**Kick-off: 1 kVA control transformer**

Our cabinet customers run contactor coils and small loads at 100 or 110 V from supplies of 190, 200 or 210 V. We need a dry, single-phase step-down transformer, open-built, to sit inside their control cabinets. The cabinet is its enclosure. Volume is 2,000 a year.

**Electrical**
- 1,000 VA continuous at either output voltage, 50/60 Hz, in cabinet air up to 40 °C with occasional damp.
- Output within 2% of nominal at full load, and no more than 5% over at no load.
- No more than 75 W of heat into the cabinet.
- 2 kV for one minute between windings, and from each winding to earthed metal.
- The cabinet rules fix 3 mm in air and 4 mm over surfaces between live parts and earthed metal.
- The cabinet has an 8 A time-lag fuse before the transformer and a 10 A fuse after it. Switching on must not blow them.

**Fitting**
- Inside 175 x 175 mm on plan and 175 mm high.
- No more than 15 kg, so that one fitter can place it.
- The cabinet floor has tapped M6 holes: two rows 130 mm apart, three holes per row at 48 mm pitch.
- Cabinet wiring ends in M4 ring lugs up to 8 mm wide, the earth conductor included. Fitters want at least three spare terminals as tie points. They change the supply voltage by moving one wire.
- Cabinets travel with the transformer bolted in. Allow 3 g in any direction.

**Cost**
- Works cost no more than 120 euros, with no tooling that 2,000 a year cannot pay back.

Processes and suppliers are open.

# The design

The output sets the currents: 10 A at 100 V, 9.1 A at 110 V. With losses the input is about 1,060 VA, so the worst primary current is 1,060 / 190 = 5.6 A, safely under the 8 A fuse. The rest is a contest between iron, copper and a 175 mm cube.

**Which core, and how deep**

A ring core would be lighter, but its wire must be threaded through the hole turn by turn, and it draws a hard inrush that an 8 A fuse may not forgive. At 120 euros I want a coil wound on a plain mandrel and laminations from an existing die. That means an E-I core with one coil on the middle leg.

The 150 mm size has a 50 mm tongue, 25 mm outer legs and two windows of 25 x 75 mm. A 180 mm core is already too wide. A square 50 mm stack fails on copper: it needs 1.8 times the turns, and the two windings would build over 30 mm in a 25 mm window. A 115 mm stack would lower the flux density, but it adds 2.8 kg of iron and takes the coil to 183 mm deep. I settle on 90 mm.

At a stacking factor of 0.97 that is 174 sheets of 0.5 mm M400-50A, or 87 mm of steel. At 1.25 V a turn and 50 Hz, the peak flux density is 1.25 / (4.44 x 50 x 0.050 x 0.087) = 1.29 T, falling to 1.08 T at 60 Hz. That is below saturation in service, though a badly timed switch-on can still drive the core into it. The iron weighs about 9.9 kg and should lose about 25 W.

**Fitting the copper into 25 mm**

The primary has 168 turns, tapped at 152 and 160, for 210, 190 and 200 V. The secondary has 91 turns, tapped at 83. That gives 113.75 and 103.75 V at no load, about 3.5% over, to cover the drop under load.

Round wire of the section I want would build 22.7 mm in six and four layers, and with the former, barrier, wrap and clearance it fills the window, with nothing left for fitting. Flat wire packs better. The primary is 2 x 1.12 mm in six layers: 6 x 1.24 plus five papers of 0.13, plus a tenth for bulge, makes 8.9 mm in a room of 9. The secondary is 2.5 x 1.6 mm in four layers and makes 8.0 mm in a room of 8. Even layer counts bring each start and finish out at the upper edge.

Mean turns are about 0.32 and 0.40 m. Hot copper then loses about 17 W in the primary and 19 W in the secondary, some 3.6% of the output. Half the copper section would double that and break the 75 W limit.

The primary goes inside on a 1 mm pressboard former, then a 0.5 mm aramid barrier, the secondary, and 0.5 mm of glass tape. Strips 4 mm high at each layer's edge hold the end turns back from the yokes. From winding to winding the surface path is 4 + 0.5 + 4 = 8.5 mm. From the first layer to the tongue it is 4 mm of margin and 1 mm of former wall, 5 mm where the former touches the iron. Strips of 3 mm would make that 4 mm, and a strip or former wall slightly under size would then break the 4 mm rule. Between the strips 64.4 mm is left for the turns. The secondary needs the most, 23 turns a layer and one width for the crossover: 24 x 2.62 = 62.9 mm.

The inner winding would run hot if it were buried. Inside the windows only 5.75 mm is left beside the coil, and the wedges need it, but the coil's two free ends have plenty of room. Three pressboard sticks, 8 mm square, hold the barrier off the primary at each end and leave vertical ducts between them. They add 16 mm to the coil's depth, which comes to 158 mm.

**Clamping iron without making a shorted turn**

The sheets go in three at a time from alternate ends, so each butt joint is bridged by its neighbours. Two identical steel frames clamp them, with four M5 screws on 125 x 100 mm. At 2.5 Nm each screw pulls about 2.5 / (0.2 x 0.005) = 2,500 N, which keeps the stack from buzzing.

Screws that joined both frames electrically would close turns around part of the flux. So each runs in a phenolic tube through core and frames, with a glass-epoxy washer under the steel washer at the nut. It has contact with a frame at its head only. The bond between frames and core is a copper foil strap over the top yoke. Any loop it forms through the frames and the cabinet floor encloses both yokes, whose fluxes cancel.

The frames are 1.6 mm DC01. In transport, 3 g on 13 kg is 383 N at 66 mm height. Tipping sideways over bolts 96 mm apart, that lifts one outer bolt's patch of foot with 132 N. At 18.4 mm from the web and spread over 47 mm of foot, the stress is 121 MPa, against a yield of at least 140. Sheet of 1.2 mm would be stressed above 200 MPa. A press tool for 4,000 frames a year is hard to pay back, so they are turret-punched and bent on a brake, which asks for one thickness, one bend radius and relieved corners. Zinc plating covers them.

Each foot has three open slots, 8 mm wide at 48 mm pitch. They take bolt rows from 115 to 135 mm apart.

**Where the terminals go**

On the front, a board and strip would add 25 mm to a 158 mm coil. On top there is height to spare. A 3 mm phenolic board lies on both frames' top flanges. Its rear holes are slots, since the stack's thickness varies. The routed board needs no mould.

The strip is bought: 12 poles at 10 mm pitch, M4, 300 V and 20 A. Seven poles carry leads, one empty pole parts the two circuits, and four are spare. The leads rise at the coil's front, round the board's edge and land on the front screws. The fitter has the rear screws. The earth conductor has its own M4 screw, in a clinch nut on the rear frame.

**Putting it together**

1. Wind the former, margins and primary. Stick on the duct sticks, then wind the barrier, secondary and wrap.
2. Lay 1 mm liners on the coil's ends and push in the E and I packets. The coil has 0.6 mm of play along the leg, so the core joints always close.
3. Drive a pressboard wedge into the gap on each side of the coil. Fit the strap on iron scraped bare, then the sleeves.
4. Fit frames and screws, and tighten with the feet on a flat plate. Solder the strap across the yoke.
5. Test, varnish and bake. The varnish bonds the core and coil and slows damp; the insulation has yet to be tested after a damp spell.
6. Fit strip, board and label, crimp and connect the leads, and test again.

**Check against the brief**

- Output at full load: 100.0 and 109.9 V by calculation; to be tested. No load: 3.75% over at worst against 5%, met by the turns ratio.
- 1,000 VA continuous at 40 °C: to be tested. I estimate a 56 K rise, so 96 °C against the 105 °C that pressboard allows. Only 9 K is left for the hottest spot, which must be measured too.
- Heat: about 60 W against 75; to be tested.
- 2 kV: to be tested.
- Distances to earthed metal: met. The tightest surface path is 5 mm against 4, at the former's end; in air the end turns stand 5 mm from the lower yoke, against 3.
- Fuses at switch-on: to be tested.
- Size: met, 156 x 158 x 157 mm against 175 each way.
- Mass: met, about 13 kg against 15.
- Floor holes: met, at 48 mm pitch and with the 130 mm rows inside the slots' 115 to 135. The middle bolts lie under the coil and need a spanner.
- Lugs, spare terminals, moving one wire: met, with 8.4 mm between barriers for 8 mm lugs, and four spares against three.
- 3 g: 121 MPa at the foot by calculation; to be tested.
- Works cost: not costed; parts and labour must be priced against the 120 euros before release. The stock core, punched frames, wound former and bought strip serve it.
- Tooling: not costed. No piece needs a new press tool or mould.

There are weak spots I accept. The secondary fills its 8 mm room completely, so winding tension matters, and the wedges must be pared to each coil. The earth nut stands only 7 mm from the flange's edge, so its grip under the screw's torque is still to be proved. One strip screw ends 0.7 mm above the strap and the other 0.8 mm above the core; they are dead metal, but must not be longer. Once varnished, the coil cannot be repaired.

design.py (build123d, millimetres) builds the pieces and their assembly, and ends with product, the parts list, where each made piece names the folder of its shop programs. Its other words: bodies: what moves as one, the first standing still; joins: how the copies of a body hold; flexible: thin and springy; order: each copy with the way it comes from, and how far; part_of: the larger machine; in_place: wound, tied or threaded where it sits; yearly: how many are made in a year; spec: the ratings, loads, sizes and flows of such a product; harnesses: wires and cables with their ends, holds and runs, cut to length.

FILE: design.py
"""Open-frame control transformer, 1 kVA, 50/60 Hz: 0-190-200-210 V in, 0-100-110 V out."""

from math import acos, atan2, degrees

from build123d import *


# Core: EI core 150, scrapless proportions
CORE_W = 150
LEG = CORE_W / 6  # outer legs, yokes and the width of a window
TONGUE, WINDOW_H, CORE_H = 2 * LEG, 3 * LEG, 5 * LEG
WINDOW_X = (TONGUE + LEG) / 2
CORE_Z = 66
STACK = 90
FACE = STACK / 2
LAMINATION, STACKING_FACTOR = 0.5, 0.97
PACKETS = int(STACK * STACKING_FACTOR / (3 * LAMINATION))  # interleaved three by three
PACKET = STACK / PACKETS
BOLT_X, BOLT_Z = CORE_W - LEG, CORE_H - LEG
BOLT_HOLE = 7  # in core and frames
SLEEVE_D, SLEEVE_BORE, SLEEVE_L = 6.5, 5.3, STACK + 4  # through both frames and half the insulating washer
STRAP_W, STRAP_T, STRAP_R, STRAP_LEG = 18, 0.1, 0.1, 22  # earth strap over the upper yoke

# Rating, and the turns at each tap's volts: 1.25 V a turn, 1.3 T
VA, HZ = 1000, 50
PRIMARY_TURNS = {0: 0, 190: 152, 200: 160, 210: 168}
SECONDARY_TURNS = {0: 0, 100: 83, 110: 91}  # 3.5% over for the drop under load
PRIMARY_WIRE, SECONDARY_WIRE = [2, 1.12], [2.5, 1.6]  # flat enamelled copper
PRIMARY_LAYERS, SECONDARY_LAYERS = 6, 4  # even, so that each winding starts and ends at its upper edge
PRIMARY_BUILD, SECONDARY_BUILD = 9, 8  # the layers with 0.12 of enamel, papers of 0.13 and a tenth for bulge
PRIMARY_AMPS, SECONDARY_AMPS = 5.6, 10

# Coil: a layer's outline is (width, depth, corner radius)
LINER_T, LINER_W, LINER_L = 1, LEG - 0.5, STACK + 4
COIL_PLAY = 0.6  # under the upper yoke, so that the E-I joints always close
COIL_H, COIL_Z = WINDOW_H - 2 * LINER_T - COIL_PLAY, CORE_Z - COIL_PLAY / 2
MARGIN = 4  # with the former's wall, 5 over the surface to the tongue, where the cabinet rules ask for 4
WINDING_H = COIL_H - 2 * MARGIN
FORMER_T, BARRIER_T, WRAP_T = 1, 0.5, 0.5
BORE = (TONGUE + 0.5, STACK + 0.5, 0.6)  # EI bobbin 150
FORMER = (BORE[0] + 2 * FORMER_T, BORE[1] + 2 * FORMER_T, BORE[2] + FORMER_T)
PRIMARY = (FORMER[0] + 2 * PRIMARY_BUILD, 114, 12)  # it bows at the free ends
STICK_W, STICK_R, STICK_PITCH = 8, 2, 21  # at each free end one stick in the middle and one at each corner
DUCT_Y = PRIMARY[1] / 2 + STICK_W
WRAP = (PRIMARY[0] + 2 * (BARRIER_T + SECONDARY_BUILD + WRAP_T), 158, 35)
SECONDARY = (WRAP[0] - 2 * WRAP_T, WRAP[1] - 2 * WRAP_T, WRAP[2] - WRAP_T)
WEDGE_T, WEDGE_H = TONGUE / 2 + LEG - WRAP[0] / 2, 50  # pared to suit each coil and driven tight; drawn at the size of the gap
WEDGE_NOSE = (10, 2)  # lead-in

# Clamp frame
SHEET, BEND_R = 1.6, 1.2
FRAME_H, FLANGE_W = 2 * CORE_Z, 143
CORNER = (CORE_W - FLANGE_W) / 2
WEB_H = FRAME_H - 2 * (SHEET + BEND_R)
FOOT_L, FLANGE_L, FLANGE_HOLE_Y = 28.5, 14, 8  # from the face of the core
SIDE_H = 116
SIDE_L = 10
OPENING = (106, 92, 5)
FRAME_COLLAR_H = 1.3  # gives the M3 threads about one diameter of length
SLOT_W, SLOT_L, SLOT_PITCH = 8, 20, 48  # for M6 panel bolts
EARTH_X, EARTH_Y, CLINCH_HOLE = 48, FLANGE_L / 2, 5.4  # M4 earth terminal on the rear frame

# Terminal board
BOARD_W, BOARD_T = 150, 3
BOARD_D = STACK + 2 * FLANGE_L  # it reaches the rear flange and is screwed there too
BOARD_SCREW_X, BOARD_SCREW_Y = 64, FACE + FLANGE_HOLE_Y
M3_CLEAR = 3.4
BOARD_SLOT_L = 6  # the rear screws' slots take up the scatter of stack and flanges
BOARD_NUT_HOLE = 4.2  # for M3 broaching nuts
EARTH_NOTCH = (16, 15, 4)  # width, depth, radius
LABEL_W, LABEL_D, LABEL_T, LABEL_Y = 96, 16, 0.2, -49
BOARD_TOP = FRAME_H + BOARD_T

# Barrier strip, a bought unit: M4 terminals for ring lugs 8 wide
POLES, PITCH = 12, 10
STRIP_Y = -23
STRIP_D, FLOOR_D = 28, 26  # over the barriers and between them
FLOOR_H, SEAT_H, FIN_H, END_H = 5, 10.5, 20, 22
FIN_T, LEDGE_T = 1.6, 3.6
END_LIP_T, END_LIP_H = 0.5, 7
POST_D = 4.6
EAR_X, EAR_Y, EAR_W, EAR_H = 64.5, 10, 7, 7
MARKER_W, MARKER_T, MARKER_Z = 7, 2, 17.5
MARKER_LIP = 0.4
LINK_W, LINK_L, LINK_T, LINK_R = 8.2, 25, 1.5, 1
COLLAR_H = 1.4  # with the link, four turns of M4, for 1.2 Nm
ROW = 8  # each row of screws from the strip's middle
CLAMP_W, CLAMP_T, CLAMP_R = 7.8, 0.8, 0.8
SEMS_NECK, SEMS_NECK_L, SEMS_BORE = 3.4, 2.4, 3.6  # the thread is rolled after the washers go on, and keeps them

# Standard parts, by thread
PAN_HEAD = {3: (5.6, 2.4), 4: (8, 3.1), 5: (9, 3.3)}
NUT = {5: (8, 4.7)}
WASHER = {3: (3.2, 6, 0.5), 4: (4.3, 9, 0.8), 5: (5.5, 12, 0.8)}
SPRING = {3: (3.1, 6.2, 0.8), 4: (4.1, 7.6, 0.9), 5: (5.1, 9.2, 1.2)}
INSULATING_WASHER = (6.6, 12, 1.6)  # on the sleeve's end, under the steel washer of each nut
PRESS_NUT = {3: (5.6, 1.5, BOARD_NUT_HOLE, 1.5), 4: (7.9, 2, CLINCH_HOLE, 0.9)}
LUG_W, LUG_T, LUG_HOLE, LUG_REACH = 8, 1.6, 4.3, 14
LUG_TUBE, LUG_BORE, LUG_BARREL = 4.2, 2.6, 7
SHRINK_T, SHRINK_FROM, SHRINK_L, SHRINK_BORE = 0.4, 5, 12, 3.3  # each lug's sleeve begins between the barriers and ends on the lead

# Leads: net -> (pole, free length from the coil, x where it passes the board's edge, x where it leaves the coil)
PRIMARY_LEADS = {"P0": (8, 69, 14, 2), "P190": (9, 67, 22.5, 7.5), "P200": (10, 68, 31, 13.5), "P210": (11, 70, 36, 19)}
SECONDARY_LEADS = {"S0": (4, 62, -22, -18), "S100": (5, 64, -11.5, -12), "S110": (6, 63, -3, -1)}
SLEEVED = [*PRIMARY_LEADS, "S100"]  # the two thin leads have their own insulation only
LEAD_R, LEAD_HOLE = 1.5, 4  # a lead and its way through the margin
TAP_ROOM = 5  # for a tap's padded joint

UP = (Align.CENTER, Align.CENTER, Align.MIN)


def pole_x(pole):
    return (pole - (POLES + 1) / 2) * PITCH


def make_core_e():
    with BuildPart() as packet:
        with BuildSketch(Plane.XZ):
            with Locations((0, -LEG / 2)):
                Rectangle(CORE_W, CORE_H - LEG)
            with GridLocations(2 * WINDOW_X, 0, 2, 1):
                Rectangle(LEG, WINDOW_H, mode=Mode.SUBTRACT)
            with Locations((0, -BOLT_Z / 2)), GridLocations(BOLT_X, 0, 2, 1):
                Circle(BOLT_HOLE / 2, mode=Mode.SUBTRACT)
        extrude(amount=PACKET / 2, both=True)
    return packet.part


def make_core_i():
    with BuildPart() as packet:
        with BuildSketch(Plane.XZ):
            Rectangle(CORE_W, LEG)
            with GridLocations(BOLT_X, 0, 2, 1):
                Circle(BOLT_HOLE / 2, mode=Mode.SUBTRACT)
        extrude(amount=PACKET / 2, both=True)
    return packet.part


def lead_roots(leads, turns, layers, inside, build):
    """Where each lead meets its turn, about the coil's middle. Start and finish come up through the margin from the first
    and the last layer; the taps lie in the last layer, and their leads run up its outer face."""
    top, last = WINDING_H / 2, max(turns.values())
    _, *taps, _ = turns.values()
    depths = [round(WINDING_H * layers * (1 - turn / last)) for turn in taps]
    places = [(LEAD_HOLE / 2, top), *[(build + LEAD_R, top - depth) for depth in depths], (build - LEAD_R, top)]
    return {net: (route[-1], -inside - out, z) for (net, route), (out, z) in zip(leads.items(), places)}


PRIMARY_ROOTS = lead_roots(PRIMARY_LEADS, PRIMARY_TURNS, PRIMARY_LAYERS, FORMER[1] / 2, PRIMARY_BUILD)
SECONDARY_ROOTS = lead_roots(SECONDARY_LEADS, SECONDARY_TURNS, SECONDARY_LAYERS, DUCT_Y + BARRIER_T, SECONDARY_BUILD)


def rounded(size):
    with BuildSketch() as outline:
        RectangleRounded(*size)
    return outline.sketch


def over_sticks(grow):
    """Wound taut, the barrier runs straight from the primary's corners to the sticks' rounded edges."""
    corner = Vector(PRIMARY[0] / 2 - PRIMARY[2], PRIMARY[1] / 2 - PRIMARY[2])
    stick = Vector(STICK_PITCH + STICK_W / 2 - STICK_R, DUCT_Y - STICK_R)
    span = stick - corner
    slant = degrees(atan2(span.Y, span.X) - acos((PRIMARY[2] - STICK_R) / span.length))
    with BuildSketch() as outline:
        with BuildLine():
            side = CenterArc(corner, PRIMARY[2] + grow, 0, slant)
            end = CenterArc(stick, STICK_R + grow, slant, 90 - slant)
            Line(side @ 1, end @ 0)
            Polyline(end @ 1, (0, DUCT_Y + grow), (0, 0), (PRIMARY[0] / 2 + grow, 0), side @ 0)
        make_face()
        mirror(about=Plane.YZ)
        mirror(about=Plane.XZ)
    return outline.sketch


def coil_layer(inside, outside, height, leads=()):
    with BuildPart() as layer:
        with BuildSketch():
            add(outside)
            add(inside, mode=Mode.SUBTRACT)
            for x, y, _ in leads:
                with Locations((x, y + LEAD_R - LEAD_HOLE / 2)):
                    Circle(LEAD_HOLE / 2, mode=Mode.SUBTRACT)
        extrude(amount=height / 2, both=True)
    return layer.part


def coil_winding(inside, outside, roots):
    # the room that the turns and their layer papers fill
    _, *taps, _ = roots.values()
    with BuildPart() as winding:
        add(coil_layer(inside, outside, WINDING_H))
        for x, y, z in taps:
            with BuildSketch(Plane.XY.offset(z)), Locations((x, y + LEAD_R - TAP_ROOM)):
                SlotCenterToCenter(TAP_ROOM, TAP_ROOM, rotation=90)
            extrude(amount=WINDING_H, mode=Mode.SUBTRACT)
    return winding.part


def make_former():
    return coil_layer(rounded(BORE), rounded(FORMER), COIL_H)


def make_primary():
    return coil_winding(rounded(FORMER), rounded(PRIMARY), PRIMARY_ROOTS)


def make_duct_stick():
    with BuildPart() as stick:
        Box(STICK_W, STICK_W, COIL_H)
        fillet(stick.edges().filter_by(Axis.Z), STICK_R)
    return stick.part


def make_barrier():
    return coil_layer(over_sticks(0), over_sticks(BARRIER_T), COIL_H)


def make_secondary():
    return coil_winding(over_sticks(BARRIER_T), rounded(SECONDARY), SECONDARY_ROOTS)


def make_wrap():
    return coil_layer(rounded(SECONDARY), rounded(WRAP), COIL_H)


def make_primary_margin():
    """Strips stuck on the edge of each layer paper keep the end turns off the yoke. Gaps pass the leads above, and drain the varnish below."""
    return coil_layer(rounded(FORMER), rounded(PRIMARY), MARGIN, PRIMARY_ROOTS.values())


def make_secondary_margin():
    return coil_layer(over_sticks(BARRIER_T), rounded(SECONDARY), MARGIN, SECONDARY_ROOTS.values())


def make_liner():
    with BuildPart() as liner:
        Box(LINER_W, LINER_L, LINER_T)
    return liner.part


def make_wedge():
    with BuildPart() as wedge:
        Box(WEDGE_T, STACK, WEDGE_H)
        nose = wedge.faces().sort_by(Axis.Y)[-1]
        chamfer(nose.edges().filter_by(Axis.Z), WEDGE_NOSE[1], WEDGE_NOSE[0], reference=nose)
    return wedge.part


def ring(bore, outside, height):
    with BuildPart() as tube:
        Cylinder(outside / 2, height, align=UP)
        Hole(bore / 2)
    return tube.part


def make_sleeve():
    return ring(SLEEVE_BORE, SLEEVE_D, SLEEVE_L)


def make_earth_strap():
    """A foil saddle on the upper yoke, whose top is z = 0. One screw clamps each leg between core and frame."""
    # the legs lie on iron that is scraped bare; they are drawn half into core and frame
    mid = STRAP_T / 2
    with BuildPart() as strap:
        with BuildSketch(Plane.YZ):
            with BuildLine():
                FilletPolyline((-FACE, -STRAP_LEG), (-FACE, mid), (FACE, mid), (FACE, -STRAP_LEG), radius=STRAP_R + mid)
            trace(line_width=STRAP_T)
        extrude(amount=STRAP_W / 2, both=True)
        with BuildSketch(Plane.XZ), Locations((0, -LEG / 2)):
            Circle(BOLT_HOLE / 2)
        extrude(amount=STACK, both=True, mode=Mode.SUBTRACT)
    return strap.part


def make_frame():
    """The face on the core is y = 0. Foot and top flange turn outward, the sides back over the core."""
    mid = SHEET / 2
    side = CORE_W / 2 + BEND_R + mid
    with BuildPart() as frame:
        with BuildSketch(Plane.YZ):
            with BuildLine():
                FilletPolyline((-FOOT_L, mid), (-mid, mid), (-mid, FRAME_H - mid), (-FLANGE_L, FRAME_H - mid), radius=BEND_R + mid)
            trace(line_width=SHEET)
        extrude(amount=FLANGE_W / 2, both=True)
        with BuildSketch(Plane.XY.offset(CORE_Z)):
            with BuildLine():
                FilletPolyline((-side, SIDE_L), (-side, -mid), (side, -mid), (side, SIDE_L), radius=BEND_R + mid)
            trace(line_width=SHEET)
        extrude(amount=SIDE_H / 2, both=True)
        with BuildSketch(Plane.XZ) as web:
            with Locations((0, CORE_Z)):
                Rectangle(CORE_W, WEB_H)
            chamfer(web.vertices(), CORNER)
        extrude(amount=SHEET)
        with BuildSketch(Plane.XZ), Locations((0, CORE_Z)):
            RectangleRounded(*OPENING)
            with GridLocations(BOLT_X, BOLT_Z, 2, 2):
                Circle(BOLT_HOLE / 2)
        extrude(amount=SHEET, mode=Mode.SUBTRACT)
        with BuildSketch(), Locations((0, -FOOT_L)), GridLocations(SLOT_PITCH, 0, 3, 1):
            SlotOverall(2 * SLOT_L, SLOT_W, rotation=90)
        extrude(amount=SHEET, mode=Mode.SUBTRACT)
        with BuildSketch(Plane.XY.offset(FRAME_H - SHEET)), Locations((0, -FLANGE_HOLE_Y)), GridLocations(2 * BOARD_SCREW_X, 0, 2, 1):
            Circle((3 + SHEET) / 2)  # drawn collars
        extrude(amount=-FRAME_COLLAR_H)
        with BuildSketch(Plane.XY.offset(FRAME_H)):
            with Locations((0, -FLANGE_HOLE_Y)), GridLocations(2 * BOARD_SCREW_X, 0, 2, 1):
                Circle(3 / 2)  # tapped M3
            with Locations((-EARTH_X, -EARTH_Y)):
                Circle(CLINCH_HOLE / 2)
        extrude(amount=-SHEET - FRAME_COLLAR_H, mode=Mode.SUBTRACT)
    return frame.part


BOARD_HOLES, BOARD_SLOTS = ([(i * BOARD_SCREW_X, j * BOARD_SCREW_Y) for i in (-1, 1)] for j in (-1, 1))
EAR_HOLES = [(i * EAR_X, STRIP_Y + i * EAR_Y) for i in (-1, 1)]


def make_board():
    width, depth, radius = EARTH_NOTCH
    with BuildPart() as board:
        with BuildSketch():
            Rectangle(BOARD_W, BOARD_D)
            with Locations((EARTH_X, BOARD_D / 2)):
                RectangleRounded(width, 2 * depth, radius, mode=Mode.SUBTRACT)
            with Locations(*BOARD_SLOTS):
                SlotOverall(BOARD_SLOT_L, M3_CLEAR, rotation=90, mode=Mode.SUBTRACT)
        extrude(amount=BOARD_T)
        with Locations(*BOARD_HOLES):
            Hole(M3_CLEAR / 2)
        with Locations(*EAR_HOLES):
            Hole(BOARD_NUT_HOLE / 2)
    return board.part


def make_label():
    with BuildPart() as label:
        Box(LABEL_W, LABEL_D, LABEL_T, align=UP)
    return label.part


def make_strip():
    """Each link bridges two ledges and a post, over a tunnel for the screws' tips."""
    length = POLES * PITCH
    with BuildPart() as strip:
        Box(length, FLOOR_D, FLOOR_H, align=UP)
        with BuildSketch():  # ledges and posts
            with GridLocations(PITCH, 0, POLES + 1, 1):
                Rectangle(LEDGE_T, FLOOR_D)
            Rectangle(length, FLOOR_D, mode=Mode.INTERSECT)
            with GridLocations(PITCH, 0, POLES, 1):
                Circle(POST_D / 2)
        extrude(amount=SEAT_H)
        with GridLocations(PITCH, 0, POLES - 1, 1):  # barriers
            Box(FIN_T, STRIP_D, FIN_H, align=UP)
        with GridLocations(length, 0, 2, 1):  # end walls
            Box(FIN_T, STRIP_D, END_H, align=UP)
        with Locations((0, 0, END_H - END_LIP_H)), GridLocations(length + FIN_T + END_LIP_T, 0, 2, 1):
            Box(END_LIP_T, STRIP_D, END_LIP_H, align=UP)
        with Locations((0, 0, MARKER_Z)):  # the marker lies under lips
            Box(length, MARKER_W, MARKER_T, align=UP, mode=Mode.SUBTRACT)
            Box(length, MARKER_W - 2 * MARKER_LIP, END_H, align=UP, mode=Mode.SUBTRACT)
        with BuildSketch(), PolarLocations(0, 2), Locations((length / 2, EAR_Y)):  # ears, diagonally opposite
            Rectangle(EAR_X + EAR_W / 2 - length / 2, EAR_W, align=(Align.MIN, Align.CENTER))
        extrude(amount=EAR_H)
        with Locations((-EAR_X, -EAR_Y), (EAR_X, EAR_Y)):
            Hole(M3_CLEAR / 2)
    return strip.part


def make_link():
    with BuildPart() as link:
        with BuildSketch():
            RectangleRounded(LINK_W, LINK_L, LINK_R)
        extrude(amount=LINK_T)
        with BuildSketch(), GridLocations(0, 2 * ROW, 1, 2):  # drawn collars
            Circle((4 + LINK_T) / 2)
        extrude(amount=-COLLAR_H)
        with GridLocations(0, 2 * ROW, 1, 2):
            Hole(4 / 2)  # tapped M4
    return link.part


def make_clamp_washer():
    with BuildPart() as washer:
        with BuildSketch():
            RectangleRounded(CLAMP_W, CLAMP_W, CLAMP_R)
        extrude(amount=CLAMP_T)
        Hole(SEMS_BORE / 2)
    return washer.part


def make_marker():
    with BuildPart() as marker:
        Box(POLES * PITCH, MARKER_W, MARKER_T, align=UP)
    return marker.part


def make_screw(d, length):
    across, high = PAN_HEAD[d]
    with BuildPart() as screw:
        Cylinder(across / 2, high, align=UP)
        fillet(screw.edges().sort_by(Axis.Z)[-1], 0.55 * high)
        for plane in (Plane.XZ, Plane.YZ):  # cross recess
            with BuildSketch(plane):
                Polygon((-d / 2, high), (-d / 8, high / 4), (d / 8, high / 4), (d / 2, high), align=None)
            extrude(amount=d / 10, both=True, mode=Mode.SUBTRACT)
        with BuildSketch():
            Circle(d / 2)
        extrude(amount=-length)
        chamfer(screw.edges().sort_by(Axis.Z)[0], 0.12 * d)
    return screw.part


def make_terminal_screw():
    with BuildPart() as screw:
        add(make_screw(4, 8))
        with BuildSketch():
            Circle(4 / 2)
            Circle(SEMS_NECK / 2, mode=Mode.SUBTRACT)
        extrude(amount=-SEMS_NECK_L, mode=Mode.SUBTRACT)
    return screw.part


def make_nut(d):
    flats, high = NUT[d]
    with BuildPart() as nut:
        with BuildSketch():
            RegularPolygon(flats / 2, 6, major_radius=False)
        extrude(amount=high)
        Hole(d / 2)
    return nut.part


def make_washer(d):
    return ring(*WASHER[d])


def make_spring_washer(bore, outside, thick):
    with BuildPart() as washer:
        add(ring(bore, outside, thick))
        with Locations(Location((outside / 2, 0, thick / 2), (30, 0, 0))):  # the slanting split
            Box(outside * 0.6, 0.3, 4 * thick, mode=Mode.SUBTRACT)
    return washer.part


def make_press_nut(d):
    across, high, shank_d, shank_l = PRESS_NUT[d]
    with BuildPart() as nut:
        Cylinder(across / 2, high, align=UP)
        with Locations((0, 0, -shank_l)):
            Cylinder(shank_d / 2, shank_l, align=UP)
        Hole(d / 2)
    return nut.part


def lug_barrel(grow, end):
    """The palm opens into the tube."""
    with BuildPart() as barrel:
        with BuildSketch(Plane.YZ.offset(LUG_W / 2)), Locations((0, LUG_T / 2)):
            RectangleRounded(LUG_W + 2 * grow, LUG_T + 2 * grow, 0.2 * LUG_T + grow)
        with BuildSketch(Plane.YZ.offset(LUG_REACH - LUG_BARREL)) as tube, Locations((0, LUG_TUBE / 2)):
            RectangleRounded(LUG_TUBE + 2 * grow, LUG_TUBE + 2 * grow, 0.45 * LUG_TUBE + grow)
        loft()
        extrude(tube.sketch, amount=end - LUG_REACH + LUG_BARREL)
    return barrel.part


def make_lug():
    with BuildPart() as lug:
        with BuildSketch():
            Circle(LUG_W / 2)
            Rectangle(LUG_W / 2, LUG_W, align=(Align.MIN, Align.CENTER))
            Circle(LUG_HOLE / 2, mode=Mode.SUBTRACT)
        extrude(amount=LUG_T)
        add(lug_barrel(0, LUG_REACH))
        with BuildSketch(Plane.YZ.offset(LUG_REACH)), Locations((0, LUG_TUBE / 2)):
            Circle(LUG_BORE / 2)
        extrude(amount=-LUG_BARREL, mode=Mode.SUBTRACT)
    return lug.part


def make_lug_sleeve():
    with BuildPart() as sleeve:
        add(lug_barrel(SHRINK_T, SHRINK_FROM + SHRINK_L))
        fillet(sleeve.faces().sort_by(Axis.X)[-1].edges(), SHRINK_T)
        add(lug_barrel(0, LUG_REACH), mode=Mode.SUBTRACT)
        with BuildSketch(Plane.YZ.offset(LUG_REACH)), Locations((0, LUG_TUBE / 2)):
            Circle(SHRINK_BORE / 2)
        extrude(amount=SHRINK_L, mode=Mode.SUBTRACT)
        split(bisect_by=Plane.YZ.offset(SHRINK_FROM))
    return sleeve.part


# Places
COIL = Location((0, 0, COIL_Z))
LAYERS = [Location((0, (n + 0.5) * PACKET - FACE, CORE_Z), (0, 180 * (n % 2), 0)) for n in range(PACKETS)]
MARGINS = [COIL * Pos(Z=k * (COIL_H - MARGIN) / 2) for k in (-1, 1)]
BOLTS = [(i * BOLT_X / 2, CORE_Z + k * BOLT_Z / 2) for k in (-1, 1) for i in (-1, 1)]
HEADS = [Location((x, -FACE - SHEET, z), (90, 0, 0)) for x, z in BOLTS]
NUTS = [Location((x, FACE + SHEET + INSULATING_WASHER[2], z), (-90, 0, 0)) for x, z in BOLTS]
EARTH = Location((EARTH_X, FACE + EARTH_Y, FRAME_H))
STRIP = Location((0, STRIP_Y, BOARD_TOP))
BOARD_SEATS = [Location((x, y, BOARD_TOP)) for x, y in BOARD_HOLES + BOARD_SLOTS]
EAR_SEATS = [Location((x, y, BOARD_TOP + EAR_H)) for x, y in EAR_HOLES]
LINKS = [STRIP * Pos(pole_x(n + 1), 0, SEAT_H) for n in range(POLES)]
LINK_TOP = BOARD_TOP + SEAT_H + LINK_T
WIRED = [pole for pole, *_ in (SECONDARY_LEADS | PRIMARY_LEADS).values()]
LUGS = [Location((pole_x(pole), STRIP_Y - ROW, LINK_TOP), (0, 0, -90)) for pole in WIRED]
TERMINALS = [Location((pole_x(pole), STRIP_Y + j * ROW, LINK_TOP + LUG_T * (j < 0 and pole in WIRED)))
             for j in (-1, 1) for pole in range(1, POLES + 1)]

if __name__ == "__main__":
    core_e, core_i, frame, sleeve = make_core_e(), make_core_i(), make_frame(), make_sleeve()
    primary_margin, secondary_margin, stick = make_primary_margin(), make_secondary_margin(), make_duct_stick()
    liner, wedge, link, clamp_washer, lug = make_liner(), make_wedge(), make_link(), make_clamp_washer(), make_lug()
    m3x8, m3x14, m5x105, terminal_screw = make_screw(3, 8), make_screw(3, 14), make_screw(5, 105), make_terminal_screw()
    washer3, washer5, insulating_washer, nut5 = make_washer(3), make_washer(5), ring(*INSULATING_WASHER), make_nut(5)
    spring3, spring4, spring5 = (make_spring_washer(*SPRING[d]) for d in (3, 4, 5))
    terminal_spring, board_nut, lug_sleeve = make_spring_washer(SEMS_BORE, *SPRING[4][1:]), make_press_nut(3), make_lug_sleeve()
    assembly = Compound(children=[
        Location((0, -FACE, 0)) * frame,  # Clamp frame-1
        Location((0, FACE, 0), (0, 0, 180)) * frame,  # Clamp frame-2
        *[at * core_e for at in LAYERS],  # Core E packet
        *[at * Pos(Z=BOLT_Z / 2) * core_i for at in LAYERS],  # Core I packet
        COIL * make_former(),  # Coil former-1
        COIL * make_primary(),  # Primary winding-1
        COIL * make_barrier(),  # Winding barrier-1
        COIL * make_secondary(),  # Secondary winding-1
        COIL * make_wrap(),  # Outer wrap-1
        *[at * primary_margin for at in MARGINS],  # Primary margin
        *[at * secondary_margin for at in MARGINS],  # Secondary margin
        *[COIL * Pos(i * STICK_PITCH, j * (DUCT_Y - STICK_W / 2)) * stick for j in (-1, 1) for i in (-1, 0, 1)],  # Duct stick
        *[COIL * Pos(i * WINDOW_X, 0, k * (COIL_H + LINER_T) / 2) * liner for k in (-1, 1) for i in (-1, 1)],  # Window liner
        *[COIL * Pos(i * (WRAP[0] + WEDGE_T) / 2, 0, (COIL_H - WEDGE_H) / 2) * wedge for i in (-1, 1)],  # Wedge
        Location((BOLT_X / 2, 0, CORE_Z + CORE_H / 2)) * make_earth_strap(),  # Earth strap-1
        *[at * Pos(Z=-SLEEVE_L) * sleeve for at in HEADS],  # Screw sleeve
        *[at * Pos(Z=-INSULATING_WASHER[2]) * insulating_washer for at in NUTS],  # Insulating washer
        *[at * washer5 for at in HEADS + NUTS],  # Washer M5
        *[at * Pos(Z=WASHER[5][2]) * m5x105 for at in HEADS],  # Through screw
        *[at * Pos(Z=WASHER[5][2]) * spring5 for at in NUTS],  # Spring washer M5
        *[at * Pos(Z=WASHER[5][2] + SPRING[5][2]) * nut5 for at in NUTS],  # Nut M5
        EARTH * Location((0, 0, -SHEET), (180, 0, 0)) * make_press_nut(4),  # Earth nut-1
        EARTH * make_washer(4),  # Earth washer-1
        EARTH * Pos(Z=WASHER[4][2]) * spring4,  # Spring washer M4-1
        EARTH * Pos(Z=WASHER[4][2] + SPRING[4][2]) * make_screw(4, 8),  # Earth screw-1
        Location((0, 0, FRAME_H)) * make_board(),  # Terminal board-1
        Location((0, LABEL_Y, BOARD_TOP)) * make_label(),  # Rating label-1
        *[at * washer3 for at in BOARD_SEATS + EAR_SEATS],  # Washer M3
        *[at * Pos(Z=WASHER[3][2]) * spring3 for at in BOARD_SEATS + EAR_SEATS],  # Spring washer M3
        *[at * Pos(Z=WASHER[3][2] + SPRING[3][2]) * m3x8 for at in BOARD_SEATS],  # Board screw
        *[at * Pos(Z=WASHER[3][2] + SPRING[3][2]) * m3x14 for at in EAR_SEATS],  # Strip screw
        *[Location((x, y, FRAME_H), (180, 0, 0)) * board_nut for x, y in EAR_HOLES],  # Nut M3
        STRIP * make_strip(),  # Barrier strip-1
        STRIP * Pos(Z=MARKER_Z) * make_marker(),  # Marker strip-1
        *[at * link for at in LINKS],  # Terminal link
        *[at * lug for at in LUGS],  # Ring lug
        *[at * lug_sleeve for at in LUGS],  # Lug sleeve
        *[at * clamp_washer for at in TERMINALS],  # Clamp washer
        *[at * Pos(Z=CLAMP_T) * terminal_spring for at in TERMINALS],  # Terminal spring washer
        *[at * Pos(Z=CLAMP_T + SPRING[4][2]) * terminal_screw for at in TERMINALS],  # Terminal screw
    ])


def copies(name, last, first=1, step=1):
    return [f"{name}-{n}" for n in range(first, last + 1, step)]


def put(names, way, travel):
    return {"put": names, "from": way, "travel": travel}


def wound(name):
    return {"put": [name], "in_place": "wound"}


def lead(net, route, side, root, amps):
    """A lead rises from its turn, is taped down at the coil's edge, loops round the board's edge and ends in the lug on its pole."""
    pole, length, edge_x, _ = route
    x, y, z = root[0], root[1], COIL_Z + root[2]
    winding, top = f"{side} winding-1", COIL_Z + COIL_H / 2
    bow_x, edge_y, lug_z = (edge_x + pole_x(pole)) / 2, -BOARD_D / 2 - 5, LINK_TOP + LUG_TUBE / 2
    points = [[x, y, top + 5], [edge_x, edge_y, FRAME_H - 4], [edge_x, edge_y, lug_z - 7], [bow_x, edge_y + 7, lug_z]]
    return {
        "name": f"Lead {net}",
        "ends": {"tap": {"on": winding, "by": "solder", "at": [x, y, z], "out": ABOVE, "after": winding},
                 "lug": {"on": f"Terminal link-{pole}", "drawn": f"Ring lug-{WIRED.index(pole) + 1}", "by": "ring M4",
                         "at": [pole_x(pole), STRIP_Y - ROW - LUG_REACH, lug_z], "out": FRONT}},
        "holds": {"anchor": {"by": "tape", "on": f"{side} margin-2", "at": [x, y, top], "along": ABOVE, "after": winding}},
        "runs": [["tap", round(top - z - 1), "anchor"],
                 {"via": ["anchor", length, *points, "lug"], "dressed": True, **({"cover": "sleeve"} if net in SLEEVED else {})}],
        "wires": [[net, "tap.1", "lug.1", "2.5 mm2 PTFE black", amps]],
    }


ABOVE, BELOW, FRONT, REAR = [0, 0, 1], [0, 0, -1], [0, -1, 0], [0, 1, 0]
YELLOW_ZINC = "#9c8d55 zinc steel"
BARRIER_STRIP = "barrier terminal strip with marker, 12 poles at 10 mm, M4, 300 V, 20 A"
SEMS_SCREW = "sems terminal screw M4 x 8 with captive spring and square washers"
COIL_LAYERS = ["Coil former-1", "Primary winding-1", "Winding barrier-1", "Secondary winding-1", "Outer wrap-1"]
UPPER_YOKE = copies("Core I packet", PACKETS - 1, 3, 2) + copies("Core E packet", PACKETS - 1, 2, 2)

product = {
    "name": "Single-phase 1 kVA step-down transformer",
    "yearly": 2000,
    "pieces": {
        # core and coil are varnished in one dip once clamped, earth face and lead ends masked; each piece lists the coat
        "Clamp frame": {"folder": "frame", "material": "steel DC01", "finish": YELLOW_ZINC},
        "Core E packet": {"folder": "core_e", "material": "electrical steel M400-50A", "finish": "#241f1d varnish"},
        "Core I packet": {"folder": "core_i", "material": "electrical steel M400-50A", "finish": "#241f1d varnish"},
        "Coil former": {"folder": "former", "material": "insulation winding", "finish": "#26221f varnish"},
        "Primary winding": {"folder": "primary", "material": "copper winding", "finish": "#5a2f1c varnish"},
        "Winding barrier": {"folder": "barrier", "material": "insulation winding", "finish": "#26221f varnish"},
        "Secondary winding": {"folder": "secondary", "material": "copper winding", "finish": "#5a2f1c varnish"},
        "Outer wrap": {"folder": "wrap", "material": "insulation winding", "finish": "#1f1f21 varnish"},
        "Primary margin": {"folder": "primary_margin", "material": "insulation winding", "finish": "#1f1f21 varnish"},
        "Secondary margin": {"folder": "secondary_margin", "material": "insulation winding", "finish": "#1f1f21 varnish"},
        "Duct stick": {"folder": "duct_stick", "material": "laminated pressboard", "finish": "#26221f varnish"},
        "Window liner": {"folder": "liner", "material": "pressboard", "finish": "#4a2a20 varnish"},
        "Wedge": {"folder": "wedge", "material": "laminated pressboard", "finish": "#43352f varnish"},
        "Screw sleeve": {"folder": "sleeve", "material": "phenolic laminate", "finish": "#7a4a2a plastic"},
        # the one bond of core and frames; it lies outside the iron, so that it closes no turn with a steel panel under the feet
        "Earth strap": {"folder": "earth_strap", "material": "copper ETP", "finish": "tin"},
        "Terminal board": {"folder": "board", "material": "phenolic laminate", "finish": "#1b1918 plastic"},
        "Rating label": {"folder": "label", "material": "polyester film", "finish": "white plastic"},
        "Barrier strip": {"bought": BARRIER_STRIP, "material": "PBT-GF30 V0", "finish": "black plastic", "grams": 48},
        "Marker strip": {"bought": BARRIER_STRIP, "material": "PC V0", "finish": "#d2d0b4 plastic", "grams": 2},
        "Terminal link": {"bought": BARRIER_STRIP, "material": "brass C260", "finish": "nickel", "grams": 2.5,
                          "threads": [{"male": False, "d": 4, "pitch": 0.7, "from": [0, y, LINK_T], "to": [0, y, -COLLAR_H]} for y in (-ROW, ROW)]},
        # the terminal screws come with the strip, and only seven are taken out for the lugs; all are listed as put in last
        "Terminal screw": {"bought": SEMS_SCREW, "material": "steel", "finish": "nickel", "grams": 1.8,
                           "threads": [{"male": True, "d": 4, "pitch": 0.7, "from": [0, 0, -SEMS_NECK_L], "to": [0, 0, -8]}]},
        "Terminal spring washer": {"bought": SEMS_SCREW, "material": "steel", "finish": "nickel", "grams": 0.2},
        "Clamp washer": {"bought": SEMS_SCREW, "material": "steel", "finish": "nickel", "grams": 0.3},
        # tightened to 2.5 Nm; each screw touches metal at its head only, so that screws and frames make no shorted turn
        "Through screw": {"bought": "long pan head screw M5 x 105, JIS B 1111", "material": "zinc steel", "finish": YELLOW_ZINC, "grams": 15,
                          "threads": [{"male": True, "d": 5, "pitch": 0.8, "from": [0, 0, -55], "to": [0, 0, -105]}]},
        "Insulating washer": {"bought": "glass-epoxy insulating washer 6.6 x 12 x 1.6", "material": "G10 laminate", "finish": "#a9a96a plastic", "grams": 0.2},
        "Earth screw": {"bought": "ISO7045 M4x8", "finish": YELLOW_ZINC},
        "Board screw": {"bought": "ISO7045 M3x8", "finish": YELLOW_ZINC},
        "Strip screw": {"bought": "ISO7045 M3x14", "finish": YELLOW_ZINC},
        "Nut M5": {"bought": "ISO4032 M5", "finish": YELLOW_ZINC},
        "Nut M3": {"bought": "knurled broaching nut M3 for laminate, type KF2", "material": "zinc steel", "finish": "zinc steel", "grams": 0.3,
                   "threads": [{"male": False, "d": 3, "pitch": 0.5, "from": [0, 0, PRESS_NUT[3][1]], "to": [0, 0, -PRESS_NUT[3][3]]}]},
        "Earth nut": {"bought": "CLINCH M4"},
        "Earth washer": {"bought": "ISO7089 M4"},
        "Washer M5": {"bought": "plain washer M5, JIS B 1256, 5.5 x 12 x 0.8", "material": "zinc steel", "finish": YELLOW_ZINC, "grams": 0.6},
        "Washer M3": {"bought": "small plain washer M3, DIN 433, 3.2 x 6 x 0.5", "material": "zinc steel", "finish": YELLOW_ZINC, "grams": 0.1},
        "Spring washer M5": {"bought": "spring lock washer M5, DIN 127 B, 5.1 x 9.2 x 1.2", "material": "zinc steel", "finish": "zinc steel", "grams": 0.4},
        "Spring washer M4": {"bought": "spring lock washer M4, DIN 127 B, 4.1 x 7.6 x 0.9", "material": "zinc steel", "finish": "zinc steel", "grams": 0.2},
        "Spring washer M3": {"bought": "spring lock washer M3, DIN 127 B, 3.1 x 6.2 x 0.8", "material": "zinc steel", "finish": YELLOW_ZINC, "grams": 0.1},
        "Ring lug": {"bought": "bare ring terminal 2.5 mm2, M4", "material": "copper, tinned", "finish": "tin", "grams": 1.2},
        "Lug sleeve": {"bought": "adhesive-lined heat-shrink sleeve 6/2 x 12, 600 V, 125 C", "material": "polyolefin", "finish": "black plastic",
                       "grams": 0.1, "flexible": True},
    },
    "part_of": "control cabinet",  # it gives the enclosure and the fuses: 8 A time-lag before the primary, 10 A after the secondary
    "bodies": {"transformer": []},
    "joins": [
        # glue is the adhesive of label, lug sleeves, sticks and margins, and the baked varnish,
        # which also bonds packets, former, liners and wedges to each other
        *[[inner, outer, "glue"] for inner, outer in zip(COIL_LAYERS, COIL_LAYERS[1:])],
        *[[name, f"{side} winding-1", "glue"] for side in ("Primary", "Secondary") for name in copies(f"{side} margin", 2)],
        *[[name, "Coil former-1", "glue"] for name in copies("Primary margin", 2)],
        *[[name, "Winding barrier-1", "glue"] for name in copies("Secondary margin", 2)],
        *[[f"Window liner-{n + 1}", f"Primary margin-{n // 2 + 1}", "glue"] for n in range(4)],
        *[[name, "Primary winding-1", "glue"] for name in copies("Duct stick", 6)],  # stuck on before the barrier is wound
        *[[name, "Outer wrap-1", "glue"] for name in copies("Wedge", 2)],
        ["Rating label-1", "Terminal board-1", "glue"],
        *[[f"Lug sleeve-{n + 1}", f"Ring lug-{n + 1}", "glue"] for n in range(len(WIRED))],
        # the strap's legs are clamped on the two end packets; its back is soft-soldered across the bare edges of the others, before the varnish
        *[["Earth strap-1", name, "solder"] for name in UPPER_YOKE],
        ["Earth nut-1", "Clamp frame-2", "press"],
        *[[name, "Terminal board-1", "press"] for name in copies("Nut M3", 2)],
    ],
    "harnesses": [
        # each lug is crimped on and sleeved before it goes on its pole
        *[lead(net, route, "Primary", PRIMARY_ROOTS[net], PRIMARY_AMPS) for net, route in PRIMARY_LEADS.items()],
        *[lead(net, route, "Secondary", SECONDARY_ROOTS[net], SECONDARY_AMPS) for net, route in SECONDARY_LEADS.items()],
    ],
    "order": [
        {"put": ["Coil former-1"]},
        # margins and turns go on together, layer by layer, on papers of the coil's full height; listed in turn
        wound("Primary margin-1"), wound("Primary margin-2"), wound("Primary winding-1"),
        put(copies("Duct stick", 3), FRONT, 10), put(copies("Duct stick", 6, 4), REAR, 10),
        wound("Winding barrier-1"),
        wound("Secondary margin-1"), wound("Secondary margin-2"), wound("Secondary winding-1"), wound("Outer wrap-1"),
        put(copies("Window liner", 2), BELOW, 10), put(copies("Window liner", 4, 3), ABOVE, 10),
        # the packets go in one by one from alternate ends, each E closed by its I; listed by end
        put(copies("Core E packet", PACKETS, 1, 2), BELOW, 110), put(copies("Core E packet", PACKETS, 2, 2), ABOVE, 110),
        put(copies("Core I packet", PACKETS, 1, 2), ABOVE, 30), put(copies("Core I packet", PACKETS, 2, 2), BELOW, 30),
        put(copies("Wedge", 2), FRONT, 130), put(["Earth strap-1"], ABOVE, 30), put(copies("Screw sleeve", 4), FRONT, 100),
        {"group": "rear frame", "steps": [{"put": ["Clamp frame-2"]}, put(["Earth nut-1"], BELOW, 10)]},
        put(["Clamp frame-1"], FRONT, 50), put(["@rear frame"], REAR, 50),
        put(copies("Washer M5", 4), FRONT, 10), put(copies("Through screw", 4), FRONT, 120), put(copies("Insulating washer", 4), REAR, 25),
        put(copies("Washer M5", 8, 5), REAR, 25), put(copies("Spring washer M5", 4), REAR, 25), put(copies("Nut M5", 4), REAR, 25),
        {"group": "terminals", "steps": [
            {"put": ["Terminal board-1"]}, put(copies("Nut M3", 2), BELOW, 10),
            put(["Barrier strip-1", "Marker strip-1", *copies("Terminal link", POLES)], ABOVE, 20), put(copies("Washer M3", 6, 5), ABOVE, 20),
            put(copies("Spring washer M3", 6, 5), ABOVE, 20), put(copies("Strip screw", 2), ABOVE, 30)]},
        put(["@terminals"], ABOVE, 20), put(copies("Washer M3", 4), ABOVE, 10), put(copies("Spring washer M3", 4), ABOVE, 10),
        put(copies("Board screw", 4), ABOVE, 15), put(["Rating label-1"], ABOVE, 30), put(copies("Ring lug", len(WIRED)), ABOVE, 20),
        {"put": copies("Lug sleeve", len(WIRED)), "in_place": "threaded"},  # slid wide along the lead, then shrunk on the barrel
        put([name for part in ("Terminal screw", "Terminal spring washer", "Clamp washer") for name in copies(part, 2 * POLES)], ABOVE, 25),
        put(["Earth washer-1"], ABOVE, 20), put(["Spring washer M4-1"], ABOVE, 20), put(["Earth screw-1"], ABOVE, 25),
    ],
    "spec": {
        # volts: the highest primary tap. amps and ka: the secondary's rated and short-circuit current. ip: IP00, open terminals
        "volts": max(PRIMARY_TURNS), "amps": SECONDARY_AMPS, "watts": VA, "hz": HZ, "ka": 0.28, "watts_lost": 60,
        "cooling": "AN", "ip": 0, "grams": 13000, "size": [156, 158, 157],
        "mates": [["Core E packet-31", "EI core 150", [0, 0, CORE_Z - WINDOW_H / 2], ABOVE], ["Coil former-1", "EI bobbin 150"],
                  ["Terminal link-8", "M4"], ["Earth nut-1", "M4"], *[[name, "foot slots 8 at 48"] for name in copies("Clamp frame", 2)]],
    },
}
